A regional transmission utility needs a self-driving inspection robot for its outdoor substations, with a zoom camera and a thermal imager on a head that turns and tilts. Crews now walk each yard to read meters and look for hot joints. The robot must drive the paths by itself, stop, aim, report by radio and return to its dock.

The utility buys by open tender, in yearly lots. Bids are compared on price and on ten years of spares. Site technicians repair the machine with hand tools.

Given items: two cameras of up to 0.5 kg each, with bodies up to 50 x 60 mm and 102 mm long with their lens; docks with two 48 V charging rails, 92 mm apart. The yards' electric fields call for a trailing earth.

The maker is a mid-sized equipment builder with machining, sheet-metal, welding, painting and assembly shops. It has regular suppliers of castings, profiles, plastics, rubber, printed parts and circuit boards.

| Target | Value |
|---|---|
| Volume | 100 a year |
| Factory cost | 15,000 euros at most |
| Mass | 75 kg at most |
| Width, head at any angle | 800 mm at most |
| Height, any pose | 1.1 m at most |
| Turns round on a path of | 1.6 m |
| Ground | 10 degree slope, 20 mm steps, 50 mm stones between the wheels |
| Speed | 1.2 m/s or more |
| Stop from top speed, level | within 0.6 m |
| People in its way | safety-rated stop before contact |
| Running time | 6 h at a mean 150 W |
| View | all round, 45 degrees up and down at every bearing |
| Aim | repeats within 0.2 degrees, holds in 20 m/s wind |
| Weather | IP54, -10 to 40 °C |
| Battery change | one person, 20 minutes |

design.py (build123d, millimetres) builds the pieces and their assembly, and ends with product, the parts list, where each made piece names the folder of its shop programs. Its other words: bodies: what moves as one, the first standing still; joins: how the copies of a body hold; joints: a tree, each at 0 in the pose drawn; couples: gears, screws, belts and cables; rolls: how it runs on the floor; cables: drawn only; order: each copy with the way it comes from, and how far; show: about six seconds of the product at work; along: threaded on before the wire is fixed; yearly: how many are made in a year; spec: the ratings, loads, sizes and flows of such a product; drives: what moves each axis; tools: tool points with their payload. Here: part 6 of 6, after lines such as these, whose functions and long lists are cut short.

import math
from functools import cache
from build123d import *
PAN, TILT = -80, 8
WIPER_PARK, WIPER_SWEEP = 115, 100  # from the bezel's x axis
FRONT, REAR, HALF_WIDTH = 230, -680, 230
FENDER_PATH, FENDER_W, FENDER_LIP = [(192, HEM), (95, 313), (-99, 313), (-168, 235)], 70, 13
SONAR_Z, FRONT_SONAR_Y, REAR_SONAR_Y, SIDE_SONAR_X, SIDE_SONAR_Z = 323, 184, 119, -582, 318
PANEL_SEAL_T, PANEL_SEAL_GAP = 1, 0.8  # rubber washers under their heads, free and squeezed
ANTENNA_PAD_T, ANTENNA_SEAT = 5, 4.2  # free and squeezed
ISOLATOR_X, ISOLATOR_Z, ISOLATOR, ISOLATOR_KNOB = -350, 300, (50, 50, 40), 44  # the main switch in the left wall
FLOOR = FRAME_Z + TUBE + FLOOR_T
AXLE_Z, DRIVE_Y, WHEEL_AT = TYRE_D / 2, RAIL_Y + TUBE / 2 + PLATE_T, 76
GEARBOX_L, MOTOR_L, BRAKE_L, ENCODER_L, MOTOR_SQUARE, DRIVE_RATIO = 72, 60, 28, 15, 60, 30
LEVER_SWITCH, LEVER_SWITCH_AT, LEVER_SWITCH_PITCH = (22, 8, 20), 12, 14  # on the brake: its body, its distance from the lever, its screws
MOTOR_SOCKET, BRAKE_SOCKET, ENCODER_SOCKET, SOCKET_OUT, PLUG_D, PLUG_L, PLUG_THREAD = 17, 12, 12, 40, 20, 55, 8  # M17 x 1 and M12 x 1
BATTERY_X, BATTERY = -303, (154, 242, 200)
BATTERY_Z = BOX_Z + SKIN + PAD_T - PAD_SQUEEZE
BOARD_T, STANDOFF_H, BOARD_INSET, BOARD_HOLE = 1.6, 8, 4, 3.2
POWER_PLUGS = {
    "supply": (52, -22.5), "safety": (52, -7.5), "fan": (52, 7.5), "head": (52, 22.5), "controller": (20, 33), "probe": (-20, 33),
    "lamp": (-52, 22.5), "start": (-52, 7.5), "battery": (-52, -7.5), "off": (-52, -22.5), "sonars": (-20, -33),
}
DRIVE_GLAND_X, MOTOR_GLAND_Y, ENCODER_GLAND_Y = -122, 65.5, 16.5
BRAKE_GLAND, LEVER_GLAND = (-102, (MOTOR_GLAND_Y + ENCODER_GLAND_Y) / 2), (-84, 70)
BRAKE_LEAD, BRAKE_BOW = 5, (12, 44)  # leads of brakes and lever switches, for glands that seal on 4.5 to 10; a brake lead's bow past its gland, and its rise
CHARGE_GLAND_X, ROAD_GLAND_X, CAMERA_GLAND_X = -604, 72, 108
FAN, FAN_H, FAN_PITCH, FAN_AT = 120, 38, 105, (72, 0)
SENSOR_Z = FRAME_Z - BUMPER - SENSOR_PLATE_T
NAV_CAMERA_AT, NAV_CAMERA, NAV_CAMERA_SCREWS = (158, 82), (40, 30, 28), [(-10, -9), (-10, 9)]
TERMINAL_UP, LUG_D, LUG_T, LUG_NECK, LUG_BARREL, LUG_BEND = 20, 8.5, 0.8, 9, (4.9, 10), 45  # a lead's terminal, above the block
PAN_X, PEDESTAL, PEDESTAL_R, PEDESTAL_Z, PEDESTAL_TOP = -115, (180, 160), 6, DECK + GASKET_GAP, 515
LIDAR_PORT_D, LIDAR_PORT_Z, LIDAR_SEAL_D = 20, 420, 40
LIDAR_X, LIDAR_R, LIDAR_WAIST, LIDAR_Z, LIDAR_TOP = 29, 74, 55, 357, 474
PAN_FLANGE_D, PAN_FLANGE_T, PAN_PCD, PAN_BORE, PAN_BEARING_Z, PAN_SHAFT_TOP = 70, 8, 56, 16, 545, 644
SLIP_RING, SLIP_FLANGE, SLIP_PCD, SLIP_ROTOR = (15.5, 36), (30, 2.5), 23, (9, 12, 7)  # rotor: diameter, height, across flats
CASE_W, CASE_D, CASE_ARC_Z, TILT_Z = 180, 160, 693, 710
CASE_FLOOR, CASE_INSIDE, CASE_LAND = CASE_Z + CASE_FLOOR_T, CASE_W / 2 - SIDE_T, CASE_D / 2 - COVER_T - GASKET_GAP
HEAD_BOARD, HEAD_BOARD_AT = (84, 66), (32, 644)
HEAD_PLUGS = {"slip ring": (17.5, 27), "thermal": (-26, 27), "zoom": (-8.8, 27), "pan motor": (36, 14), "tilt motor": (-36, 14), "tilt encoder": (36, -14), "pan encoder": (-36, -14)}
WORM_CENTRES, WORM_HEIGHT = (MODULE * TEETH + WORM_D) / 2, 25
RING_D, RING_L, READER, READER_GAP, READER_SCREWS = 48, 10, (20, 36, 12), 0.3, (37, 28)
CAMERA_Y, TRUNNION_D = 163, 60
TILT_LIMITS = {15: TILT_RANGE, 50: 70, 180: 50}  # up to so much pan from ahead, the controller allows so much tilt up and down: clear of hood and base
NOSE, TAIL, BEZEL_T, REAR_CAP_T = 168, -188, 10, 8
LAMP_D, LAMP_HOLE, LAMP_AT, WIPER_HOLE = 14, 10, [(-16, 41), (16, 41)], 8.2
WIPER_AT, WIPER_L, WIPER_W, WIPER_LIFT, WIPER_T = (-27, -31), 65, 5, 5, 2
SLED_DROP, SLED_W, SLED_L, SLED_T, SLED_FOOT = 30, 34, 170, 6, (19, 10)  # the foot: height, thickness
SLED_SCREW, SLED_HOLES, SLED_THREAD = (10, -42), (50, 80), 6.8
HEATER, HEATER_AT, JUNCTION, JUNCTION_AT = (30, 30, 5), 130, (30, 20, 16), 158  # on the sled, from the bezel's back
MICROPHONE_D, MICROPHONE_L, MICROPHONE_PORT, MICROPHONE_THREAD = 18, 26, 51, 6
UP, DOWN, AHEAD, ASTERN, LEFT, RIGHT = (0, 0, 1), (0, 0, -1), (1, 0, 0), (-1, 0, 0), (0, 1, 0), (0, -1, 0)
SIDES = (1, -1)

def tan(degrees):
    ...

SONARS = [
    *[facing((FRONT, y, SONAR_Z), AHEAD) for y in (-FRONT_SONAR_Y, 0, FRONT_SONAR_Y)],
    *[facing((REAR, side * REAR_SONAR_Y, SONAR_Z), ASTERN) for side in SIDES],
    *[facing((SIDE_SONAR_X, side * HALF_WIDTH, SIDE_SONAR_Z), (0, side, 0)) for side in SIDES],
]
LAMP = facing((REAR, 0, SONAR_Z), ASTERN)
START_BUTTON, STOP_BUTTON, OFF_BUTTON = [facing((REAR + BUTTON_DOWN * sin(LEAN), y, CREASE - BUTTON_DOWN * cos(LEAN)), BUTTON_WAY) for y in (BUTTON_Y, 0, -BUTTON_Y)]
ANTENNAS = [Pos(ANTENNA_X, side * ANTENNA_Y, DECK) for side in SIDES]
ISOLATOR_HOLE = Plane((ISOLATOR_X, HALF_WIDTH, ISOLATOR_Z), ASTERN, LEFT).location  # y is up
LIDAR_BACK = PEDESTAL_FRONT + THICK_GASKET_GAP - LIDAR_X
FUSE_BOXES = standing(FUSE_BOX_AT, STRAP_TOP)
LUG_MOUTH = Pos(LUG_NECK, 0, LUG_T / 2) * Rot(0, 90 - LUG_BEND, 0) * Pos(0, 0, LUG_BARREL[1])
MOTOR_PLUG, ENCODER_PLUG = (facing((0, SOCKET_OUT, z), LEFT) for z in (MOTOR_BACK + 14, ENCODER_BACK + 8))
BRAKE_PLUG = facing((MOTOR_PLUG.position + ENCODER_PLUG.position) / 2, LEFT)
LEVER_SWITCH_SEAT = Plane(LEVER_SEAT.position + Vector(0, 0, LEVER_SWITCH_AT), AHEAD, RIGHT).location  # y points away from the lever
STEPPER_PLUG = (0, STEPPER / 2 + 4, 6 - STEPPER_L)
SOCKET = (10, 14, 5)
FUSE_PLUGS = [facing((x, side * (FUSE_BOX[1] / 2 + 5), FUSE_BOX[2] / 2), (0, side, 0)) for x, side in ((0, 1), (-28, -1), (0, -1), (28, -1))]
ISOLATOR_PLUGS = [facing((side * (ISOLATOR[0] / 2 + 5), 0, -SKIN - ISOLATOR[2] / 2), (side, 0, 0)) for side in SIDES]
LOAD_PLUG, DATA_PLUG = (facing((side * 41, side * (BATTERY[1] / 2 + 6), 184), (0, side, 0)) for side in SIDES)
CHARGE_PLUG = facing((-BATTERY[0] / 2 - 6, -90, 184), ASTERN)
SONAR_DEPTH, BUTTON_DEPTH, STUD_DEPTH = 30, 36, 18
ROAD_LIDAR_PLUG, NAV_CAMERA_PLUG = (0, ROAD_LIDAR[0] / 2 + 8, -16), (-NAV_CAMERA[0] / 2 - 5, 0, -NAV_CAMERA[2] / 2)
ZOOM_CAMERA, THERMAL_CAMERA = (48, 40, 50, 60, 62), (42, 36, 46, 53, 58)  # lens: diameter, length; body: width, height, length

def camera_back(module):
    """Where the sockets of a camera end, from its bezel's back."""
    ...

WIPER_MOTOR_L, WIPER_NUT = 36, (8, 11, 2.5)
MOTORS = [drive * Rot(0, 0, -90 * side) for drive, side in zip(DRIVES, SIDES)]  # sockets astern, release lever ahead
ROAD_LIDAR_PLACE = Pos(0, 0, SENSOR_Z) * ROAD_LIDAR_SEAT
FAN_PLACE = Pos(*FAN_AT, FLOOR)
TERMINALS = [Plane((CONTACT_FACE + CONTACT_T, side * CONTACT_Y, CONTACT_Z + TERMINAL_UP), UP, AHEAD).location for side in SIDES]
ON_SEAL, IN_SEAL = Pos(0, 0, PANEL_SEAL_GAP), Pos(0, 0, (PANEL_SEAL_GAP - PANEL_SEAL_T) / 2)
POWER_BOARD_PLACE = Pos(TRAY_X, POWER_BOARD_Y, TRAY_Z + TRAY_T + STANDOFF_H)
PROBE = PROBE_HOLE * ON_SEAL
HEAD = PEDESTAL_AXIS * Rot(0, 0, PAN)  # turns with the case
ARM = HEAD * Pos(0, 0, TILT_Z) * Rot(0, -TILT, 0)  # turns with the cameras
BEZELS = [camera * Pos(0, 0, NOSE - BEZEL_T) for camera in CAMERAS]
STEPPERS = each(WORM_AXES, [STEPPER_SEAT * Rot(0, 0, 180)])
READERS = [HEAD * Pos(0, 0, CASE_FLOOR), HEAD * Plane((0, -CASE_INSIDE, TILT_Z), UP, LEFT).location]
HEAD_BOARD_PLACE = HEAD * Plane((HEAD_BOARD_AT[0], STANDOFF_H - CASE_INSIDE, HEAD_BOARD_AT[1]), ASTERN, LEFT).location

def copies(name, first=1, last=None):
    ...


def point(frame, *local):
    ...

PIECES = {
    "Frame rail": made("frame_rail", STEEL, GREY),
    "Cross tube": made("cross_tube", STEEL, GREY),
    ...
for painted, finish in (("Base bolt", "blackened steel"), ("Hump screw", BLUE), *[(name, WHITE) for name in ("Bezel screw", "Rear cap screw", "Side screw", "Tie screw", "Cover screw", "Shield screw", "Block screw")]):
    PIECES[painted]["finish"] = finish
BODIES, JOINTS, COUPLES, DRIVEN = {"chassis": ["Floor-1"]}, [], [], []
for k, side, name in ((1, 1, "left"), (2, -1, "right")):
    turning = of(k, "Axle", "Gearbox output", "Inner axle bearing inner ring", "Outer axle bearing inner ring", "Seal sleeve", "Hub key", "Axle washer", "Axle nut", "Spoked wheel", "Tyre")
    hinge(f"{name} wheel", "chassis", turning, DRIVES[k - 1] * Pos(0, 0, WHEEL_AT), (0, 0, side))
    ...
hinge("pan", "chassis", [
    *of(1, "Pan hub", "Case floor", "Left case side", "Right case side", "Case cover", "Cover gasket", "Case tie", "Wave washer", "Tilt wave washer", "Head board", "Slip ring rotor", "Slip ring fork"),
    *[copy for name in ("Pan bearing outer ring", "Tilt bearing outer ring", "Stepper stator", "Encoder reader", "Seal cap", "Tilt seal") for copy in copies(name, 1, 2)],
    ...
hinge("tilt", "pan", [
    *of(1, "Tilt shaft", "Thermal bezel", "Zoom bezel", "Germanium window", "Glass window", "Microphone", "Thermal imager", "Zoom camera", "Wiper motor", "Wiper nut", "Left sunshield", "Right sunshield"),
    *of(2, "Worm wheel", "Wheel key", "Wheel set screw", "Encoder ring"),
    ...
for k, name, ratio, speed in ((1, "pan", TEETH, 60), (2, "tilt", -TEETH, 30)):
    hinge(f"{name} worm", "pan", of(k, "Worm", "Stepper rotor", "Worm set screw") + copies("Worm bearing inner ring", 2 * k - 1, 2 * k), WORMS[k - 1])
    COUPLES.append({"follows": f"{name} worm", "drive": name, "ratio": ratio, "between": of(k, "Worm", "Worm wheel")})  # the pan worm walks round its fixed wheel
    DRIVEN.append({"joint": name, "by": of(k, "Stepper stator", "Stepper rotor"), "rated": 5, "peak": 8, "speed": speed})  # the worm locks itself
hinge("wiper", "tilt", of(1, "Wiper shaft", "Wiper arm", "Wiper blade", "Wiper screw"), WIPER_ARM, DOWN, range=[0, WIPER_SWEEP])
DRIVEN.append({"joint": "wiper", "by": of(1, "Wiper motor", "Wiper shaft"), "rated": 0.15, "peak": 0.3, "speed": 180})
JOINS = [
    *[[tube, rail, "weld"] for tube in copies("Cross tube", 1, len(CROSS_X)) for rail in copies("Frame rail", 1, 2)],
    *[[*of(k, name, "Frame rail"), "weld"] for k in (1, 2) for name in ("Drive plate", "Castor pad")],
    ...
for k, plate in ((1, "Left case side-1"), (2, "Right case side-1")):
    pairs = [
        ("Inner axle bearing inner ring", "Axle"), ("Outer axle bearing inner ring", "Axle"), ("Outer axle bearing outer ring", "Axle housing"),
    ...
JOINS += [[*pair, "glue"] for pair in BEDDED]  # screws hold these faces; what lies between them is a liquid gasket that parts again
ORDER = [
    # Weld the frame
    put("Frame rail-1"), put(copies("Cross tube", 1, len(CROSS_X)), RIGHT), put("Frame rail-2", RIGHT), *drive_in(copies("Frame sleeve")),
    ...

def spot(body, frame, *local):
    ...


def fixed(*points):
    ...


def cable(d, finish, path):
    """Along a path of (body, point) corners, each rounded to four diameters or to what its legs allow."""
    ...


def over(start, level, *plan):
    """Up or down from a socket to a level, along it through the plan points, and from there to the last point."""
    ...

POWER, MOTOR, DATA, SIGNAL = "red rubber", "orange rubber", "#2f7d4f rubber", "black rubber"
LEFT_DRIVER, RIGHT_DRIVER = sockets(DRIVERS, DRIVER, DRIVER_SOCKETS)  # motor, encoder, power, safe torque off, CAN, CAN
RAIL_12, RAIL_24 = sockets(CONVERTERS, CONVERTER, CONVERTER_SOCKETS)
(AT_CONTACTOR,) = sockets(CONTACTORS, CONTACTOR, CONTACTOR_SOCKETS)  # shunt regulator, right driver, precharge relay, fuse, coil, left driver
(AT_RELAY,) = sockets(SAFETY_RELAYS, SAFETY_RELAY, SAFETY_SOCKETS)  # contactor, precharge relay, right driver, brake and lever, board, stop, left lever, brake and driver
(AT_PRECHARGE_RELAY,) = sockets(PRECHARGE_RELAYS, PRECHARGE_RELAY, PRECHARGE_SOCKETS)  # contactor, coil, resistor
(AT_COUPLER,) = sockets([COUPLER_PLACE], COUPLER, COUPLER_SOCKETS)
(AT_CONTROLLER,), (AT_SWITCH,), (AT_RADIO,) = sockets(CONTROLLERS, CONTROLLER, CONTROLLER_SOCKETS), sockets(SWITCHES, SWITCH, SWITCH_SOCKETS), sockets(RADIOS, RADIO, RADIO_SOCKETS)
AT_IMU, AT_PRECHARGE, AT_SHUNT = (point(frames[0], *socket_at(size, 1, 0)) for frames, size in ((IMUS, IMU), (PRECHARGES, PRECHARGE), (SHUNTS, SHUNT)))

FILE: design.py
AT_BOARD = {name: point(POWER_BOARD_PLACE, x, y, BOARD_T) for name, (x, y) in POWER_PLUGS.items()}
FUSE_IN, FUSE_24, FUSE_DRIVES, FUSE_12 = (point(FUSE_BOXES[0] * plug, 0, 0, 0) for plug in FUSE_PLUGS)

ISOLATOR_OUT, ISOLATOR_IN = (point(ISOLATOR_HOLE * plug, 0, 0, 0) for plug in ISOLATOR_PLUGS)
PACK = Pos(BATTERY_X, 0, BATTERY_Z)
LOAD, GAUGE = (point(PACK * plug, 0, 0, 0) for plug in (LOAD_PLUG, DATA_PLUG))
SLIP_RING_FOOT = PAN_SHAFT_TOP - SLIP_RING[1]


def into_board(name, level, *plan):
    return fixed(*[(x, y, level) for x, y in (*plan, AT_BOARD[name][:2])], AT_BOARD[name])


def back_of(frame, depth, lead, lift=0):
    """Out of the back of a panel unit, lead far."""
    return fixed(*[Vector(point(frame * ON_SEAL, 0, 0, -depth - out)) + Vector(0, 0, lift) for out in (0, lead)])


def from_fuse(start, plan, end):
    return fixed(start, *[(x, y, start[2]) for x, y in (*plan, end[:2])], end)


def in_the_mast(k, *points):
    """From the coupler's upper socket."""
    x, y, _ = AT_COUPLER[k]
    return fixed((x, y, PEDESTAL_Z + SOCKET[2]), (x, y, LIDAR_PORT_Z), *points)


CABLES = [
    cable(8, POWER, fixed(LOAD, (LOAD[0], *ISOLATOR_IN[1:]), ISOLATOR_IN)),
    cable(8, POWER, fixed(ISOLATOR_OUT, (-414, *ISOLATOR_OUT[1:]), (-414, 125, ISOLATOR_Z), (-414, 55, FUSE_IN[2]), (-414, *FUSE_IN[1:]), FUSE_IN)),
    cable(7, POWER, fixed(FUSE_DRIVES, (-230, *FUSE_DRIVES[1:]), (-170, 0, 322), (-90, 0, 322), (*AT_CONTACTOR[3][:2], 322), AT_CONTACTOR[3])),
    cable(5, POWER, from_fuse(FUSE_24, [(-240, FUSE_24[1])], RAIL_24[0])),
    cable(5, POWER, from_fuse(FUSE_12, [(-240, FUSE_12[1]), (-190, 100)], RAIL_12[0])),
    cable(7, POWER, over(AT_CONTACTOR[5], 322, LEFT_DRIVER[2])),
    cable(7, POWER, over(AT_CONTACTOR[1], 322, RIGHT_DRIVER[2])),
    cable(7, POWER, over(AT_CONTACTOR[0], 314, AT_SHUNT)),
    cable(5, POWER, over(AT_CONTACTOR[2], 304, AT_PRECHARGE_RELAY[0])),
    cable(5, POWER, over(AT_PRECHARGE_RELAY[2], 284, AT_PRECHARGE)),
    cable(5, POWER, over(RAIL_24[2], 290, AT_BOARD["supply"])),
    cable(4, POWER, over(RAIL_12[1], 328, (-428, RAIL_12[1][1]), (-428, 30), AT_CONTROLLER[3])),
    cable(4, POWER, over(RAIL_12[2], 322, (-440, RAIL_12[2][1]), AT_SWITCH[5])),
    cable(4, SIGNAL, over(AT_BOARD["safety"], 308, (-34, AT_BOARD["safety"][1]), (-34, 60), AT_RELAY[5])),
    cable(4, SIGNAL, over(AT_RELAY[0], 302, (-19, -6), AT_CONTACTOR[4])),
    cable(4, SIGNAL, over(AT_RELAY[1], 304, AT_PRECHARGE_RELAY[1])),
    cable(4, SIGNAL, over(AT_RELAY[2], 304, (88, -70), RIGHT_DRIVER[3])),
    cable(4, SIGNAL, over(AT_RELAY[9], 304, (76, AT_RELAY[9][1]), LEFT_DRIVER[3])),
    cable(4, SIGNAL, fixed(GAUGE) + into_board("battery", GAUGE[2], (GAUGE[0], -163), (-530, -163))),
    cable(3, SIGNAL, over(AT_BOARD["fan"], 330, (148, AT_BOARD["fan"][1]), (148, 0, FLOOR + 8)) + fixed(point(FAN_PLACE, FAN / 2, 0, 8))),
    cable(4, SIGNAL, over(AT_BOARD["controller"], 324, AT_CONTROLLER[0])),
    cable(4, SIGNAL, over(point(PROBE, 0, 0, -STUD_DEPTH), 278, AT_BOARD["probe"])),
    cable(4, SIGNAL, over(AT_CONTROLLER[1], 345, (-230, -100), RIGHT_DRIVER[5])),
    cable(4, SIGNAL, over(RIGHT_DRIVER[4], 336, LEFT_DRIVER[5])),
    cable(3, SIGNAL, over(AT_IMU, 326, (-475, AT_CONTROLLER[2][1]), AT_CONTROLLER[2])),
    cable(5, DATA, over(AT_SWITCH[6], 334, (AT_SWITCH[6][0], 55), AT_CONTROLLER[4])),
    cable(5, DATA, over(AT_SWITCH[4], 341, (AT_SWITCH[4][0], -95), (-420, AT_RADIO[0][1]), AT_RADIO[0])),
    cable(3, SIGNAL, over(point(ANTENNAS[1], 0, 0, ANTENNA_SEAT - STUD_DEPTH), 329, (-575, -211), (-305, -211), AT_RADIO[2])),
    cable(3, SIGNAL, over(point(ANTENNAS[0], 0, 0, ANTENNA_SEAT - STUD_DEPTH), 329, (-594, 140), (-594, -130), (-560, -205), (-335, -205), AT_RADIO[1])),
]
for motor, side, driver, brake, lever, lanes in (
    (MOTORS[0], 1, LEFT_DRIVER, AT_RELAY[8], AT_RELAY[7], ([(-45, 100), (-30, 134), (14, 134)], [(-75, 10), (20, 10), (57, 66)], [], [])),
    (MOTORS[1], -1, RIGHT_DRIVER, AT_RELAY[3], AT_RELAY[4], ([(-20, -94), (105, -94)], [(-75, -10), (20, -10), (113, -66)], [(-102, 12), (-35, 20)], [(-72, -15), (-28, 15), (-32, 50)])),
):
    for d, finish, plug, level, plan, socket in ((7, MOTOR, MOTOR_PLUG, 296, lanes[0], driver[0]), (5, SIGNAL, ENCODER_PLUG, 290, lanes[1], driver[1])):
        end = point(motor * plug, 0, 0, PLUG_L - PLUG_THREAD)
        CABLES.append(cable(d, finish, fixed(end) + over((DRIVE_GLAND_X, *end[1:]), level, *plan, socket)))
    end = point(motor * BRAKE_PLUG, 0, 0, PLUG_L - PLUG_THREAD)
    bow, under = (BRAKE_GLAND[0] - BRAKE_BOW[0], *end[1:]), (BRAKE_GLAND[0], end[1], end[2] + BRAKE_BOW[1])
    CABLES.append(cable(BRAKE_LEAD, SIGNAL, fixed(end, bow) + over(under, 298, *lanes[2], brake)))
    end, lane, above = point(motor * LEVER_SWITCH_SEAT, 0, LEVER_SWITCH[1] / 2, LEVER_SWITCH[2] / 2), side * LEVER_GLAND[1], AXLE_Z + MOTOR_SQUARE / 2 + 5
    CABLES.append(cable(BRAKE_LEAD, SIGNAL, fixed(end, (end[0], lane, end[2]), (end[0], lane, above)) + over((LEVER_GLAND[0], lane, above), 303, *lanes[3], lever)))
for terminal, side in zip(TERMINALS, SIDES):  # charging contacts
    mouth, plug = Vector(point(terminal * LUG_MOUTH, 0, 0, 0)), Vector(point(PACK * CHARGE_PLUG, 0, 0, 0)) + Vector(0, 0, 3 * side)
    knee = mouth.Z + (CHARGE_GLAND_X - mouth.X) * tan(LUG_BEND)
    CABLES.append(cable(4.5, POWER if side > 0 else SIGNAL, fixed(mouth, *[(CHARGE_GLAND_X, mouth.Y, z) for z in (knee, plug.Z)], (CHARGE_GLAND_X + 10, plug.Y, plug.Z), plug)))

# Sensors under the nose, and the mast's leads below and above its coupler
ROAD, NAV, SCAN = point(ROAD_LIDAR_PLACE, *ROAD_LIDAR_PLUG), point(Pos(*NAV_CAMERA_AT, SENSOR_Z), *NAV_CAMERA_PLUG), (LIDAR_X + LIDAR_BACK - 14, 0, LIDAR_PORT_Z)
CABLES += [
    cable(5, DATA, over(AT_SWITCH[0], 314, (-540, 160), (22, 160), (22, NAV[1]), (ROAD_GLAND_X, NAV[1], ROAD[2])) + fixed((ROAD[0], 60, ROAD[2]), ROAD)),
    cable(4.5, SIGNAL, over(AT_CONTROLLER[5], 346, (-400, 90), (50, 90), (CAMERA_GLAND_X, *NAV[1:])) + fixed(NAV)),
    *[cable(4.5, DATA, over(AT_SWITCH[k + 1], 314, (AT_SWITCH[k + 1][0] + 22, lane), (turn, lane), AT_COUPLER[k])) for k, (lane, turn) in enumerate(((153, -120), (147, -140), (141, -160)))],
    cable(5, POWER, over(AT_BOARD["head"], 314, (-420, -133), (-140, -133), AT_COUPLER[3])),
    cable(4.5, DATA, in_the_mast(0, (PAN_X + 45, 0, LIDAR_PORT_Z), SCAN)),
    *[
        cable(d, finish, in_the_mast(k, *[(PAN_X + x, y, z) for z in (PEDESTAL_TOP - 25, SLIP_RING_FOOT)]))
        for k, d, finish, x, y in ((1, 4.5, DATA, 2.8, 1.7), (2, 4.5, DATA, -2.8, 1.7), (3, 5, POWER, 0, -3.3))
    ],
]

# On the shell: buttons, lamp and the sonars' chain
for name, frame, level in (("off", OFF_BUTTON, 290), ("start", START_BUTTON, 294), ("lamp", LAMP, 298)):
    lead = back_of(frame, BUTTON_DEPTH, 12)
    x, y, _ = lead[-1][1]
    CABLES.append(cable(3, SIGNAL, lead + into_board(name, level, (x, y), (x, AT_BOARD[name][1]))))
STOP_LEAD = back_of(STOP_BUTTON, BUTTON_DEPTH, 20)
CABLES.append(cable(4, SIGNAL, STOP_LEAD[:1] + over(tuple(STOP_LEAD[1][1]), 310, (-610, -148), (-39, -148), (-39, 70), AT_RELAY[6])))
RIGHT_SONAR, MIDDLE_SONAR, LEFT_SONAR, LEFT_TAIL, RIGHT_TAIL, LEFT_FLANK, RIGHT_FLANK = SONARS
CABLES.append(cable(4, SIGNAL, back_of(RIGHT_FLANK, SONAR_DEPTH, HALF_WIDTH + PANEL_SEAL_GAP - SONAR_DEPTH + AT_BOARD["sonars"][1], -3) + into_board("sonars", SIDE_SONAR_Z - 3)))
for first, second, leads, lift in (
    (RIGHT_FLANK, RIGHT_TAIL, (60, 30), (3, -3)), (RIGHT_TAIL, LEFT_TAIL, (35, 35), (3, 3)), (LEFT_TAIL, LEFT_FLANK, (30, 60), (-3, 3)),
    (LEFT_FLANK, LEFT_SONAR, (16, 20), (-3, -3)), (LEFT_SONAR, MIDDLE_SONAR, (20, 20), (3, 3)), (MIDDLE_SONAR, RIGHT_SONAR, (20, 20), (-3, -3)),
):
    CABLES.append(cable(4, SIGNAL, back_of(first, SONAR_DEPTH, leads[0], lift[0]) + back_of(second, SONAR_DEPTH, leads[1], lift[1])[::-1]))


# In the head
def in_case(*points):
    return [spot("pan", HEAD, *p) for p in points]


def from_head_board(name, y, *points):
    """Straight out of a socket of the head board as far as y, then on."""
    x, face, z = point(HEAD.inverse() * HEAD_BOARD_PLACE, *HEAD_PLUGS[name], BOARD_T)
    return in_case((x, face, z), (x, y, z), *points)


CABLES += [
    cable(3.5, SIGNAL, from_head_board("slip ring", -30, (0, 0, 671), (0, 0, PAN_SHAFT_TOP + SLIP_ROTOR[1]))),
    cable(3, MOTOR, from_head_board("pan motor", -48, (-10, -48, 684), (-WORM_CENTRES, -71, 684)) + [spot("pan", STEPPERS[0], *STEPPER_PLUG)]),
    cable(3, MOTOR, from_head_board("tilt motor", -30, (71, 0, TILT_Z - WORM_CENTRES)) + [spot("pan", STEPPERS[1], *STEPPER_PLUG)]),
    cable(2.5, SIGNAL, from_head_board("pan encoder", -35, (66, 0, CASE_FLOOR + 6)) + [spot("pan", READERS[0], RING_D / 2 + READER_GAP + READER[0], 0, 6)]),
    cable(2.5, SIGNAL, from_head_board("tilt encoder", -54, (-10, -52, 655), (-32, -44, 675), (-32, -44, 748), (0, -50, 748)) + [spot("pan", READERS[1], 38, 0, READER[2])]),
]
JUNCTION_TOP, JUNCTION_FRONT = JUNCTION[2] - SLED_DROP, JUNCTION[1] / 2 - JUNCTION_AT
for side, name, bezel, module in ((1, "thermal", BEZELS[0], THERMAL_CAMERA), (-1, "zoom", BEZELS[1], ZOOM_CAMERA)):
    back, lane = camera_back(module), HEAD_BOARD_AT[0] - HEAD_PLUGS[name][0]
    hung = cable(4, SIGNAL, from_head_board(name, -45, (lane, -45, 725), (lane, 7 * side, 725), (lane, 7 * side, 700)))
    turning = cable(4, SIGNAL, [spot("tilt", ARM, *p) for p in ((0, 5 * side, -24), (0, 5 * side, 0), (0, side * CAMERA_Y, 0))] + [spot("tilt", bezel, 0, JUNCTION_TOP, -JUNCTION_AT)])
    CABLES.append(hung | {"through": hung["through"] + turning["through"]})  # a loop hangs between the two
    CABLES.append(cable(3.5, SIGNAL, [spot("tilt", bezel, 0, *p) for p in ((-19, JUNCTION_FRONT), (-19, JUNCTION_FRONT + 10), (0, back - 10), (0, back))]))
    leads = [[(8, 2.5 - SLED_DROP, JUNCTION_FRONT), (8, 2.5 - SLED_DROP, -HEATER_AT - HEATER[1] / 2)]]  # heater
    if side > 0:
        leads.append([(14, -3, back), (14, -3, back - 12), (28, -42, back - 12), (28, -42, -60), (0, -MICROPHONE_PORT, -25), (0, -MICROPHONE_PORT, BEZEL_T / 2 - 0.5)])
    else:
        leads.append([(-11, -21, JUNCTION_FRONT), (-11, -21, JUNCTION_FRONT + 6), (WIPER_AT[0], -21, back - 15), (*WIPER_AT, back - 4), (*WIPER_AT, -WIPER_MOTOR_L)])
        leads += [[(x / 2, -17, JUNCTION_FRONT), (x / 2, -17, JUNCTION_FRONT + 8), (x, y, back - 12), (x, y, -6)] for x, y in LAMP_AT]
    CABLES += [cable(2, SIGNAL, [spot("tilt", bezel, *p) for p in lead]) for lead in leads]

product = {
    "name": "Substation inspection robot",
    "yearly": 100,
    "pieces": PIECES,
    "bodies": BODIES,
    "joins": JOINS,
    "joints": JOINTS,
    "couples": COUPLES,
    "drives": DRIVEN,
    "rolls": {"along": list(AHEAD), "wheels": [["left wheel", "Tyre-1"], ["right wheel", "Tyre-2"], ["left castor wheel", "Castor wheel-1"], ["right castor wheel", "Castor wheel-2"]]},
    "tools": [{"on": camera, "at": point(frame, 0, 0, -SLED_HOLES[0]), "payload_kg": 0.5} for camera, frame in zip(("Thermal imager-1", "Zoom camera-1"), BEZELS)],
    "cables": CABLES,
    "order": ORDER,
    "show": [
        {"move": {"roll": 450, "pan": -PAN, "tilt": -TILT}, "seconds": 1.6},
        {"move": {"pan": 170, "tilt": 20}, "seconds": 1.3},
        {"move": {"pan": -PAN, "tilt": TILT_LIMITS[50] - TILT}, "seconds": 1.3},
        {"move": {"pan": 0, "tilt": -28, "wiper": WIPER_SWEEP}, "seconds": 1.5},
        {"move": {"roll": 0, "tilt": 0, "wiper": 0}, "seconds": 1.4},
    ],
    "spec": {"grams": 68000, "size": [None, 2 * (HALF_WIDTH + FENDER_W), None], "volts": 48, "watts": 150, "run_hours": 6, "ip": 54, "hot": {heater: 45 for heater in copies("Heater")}},
}
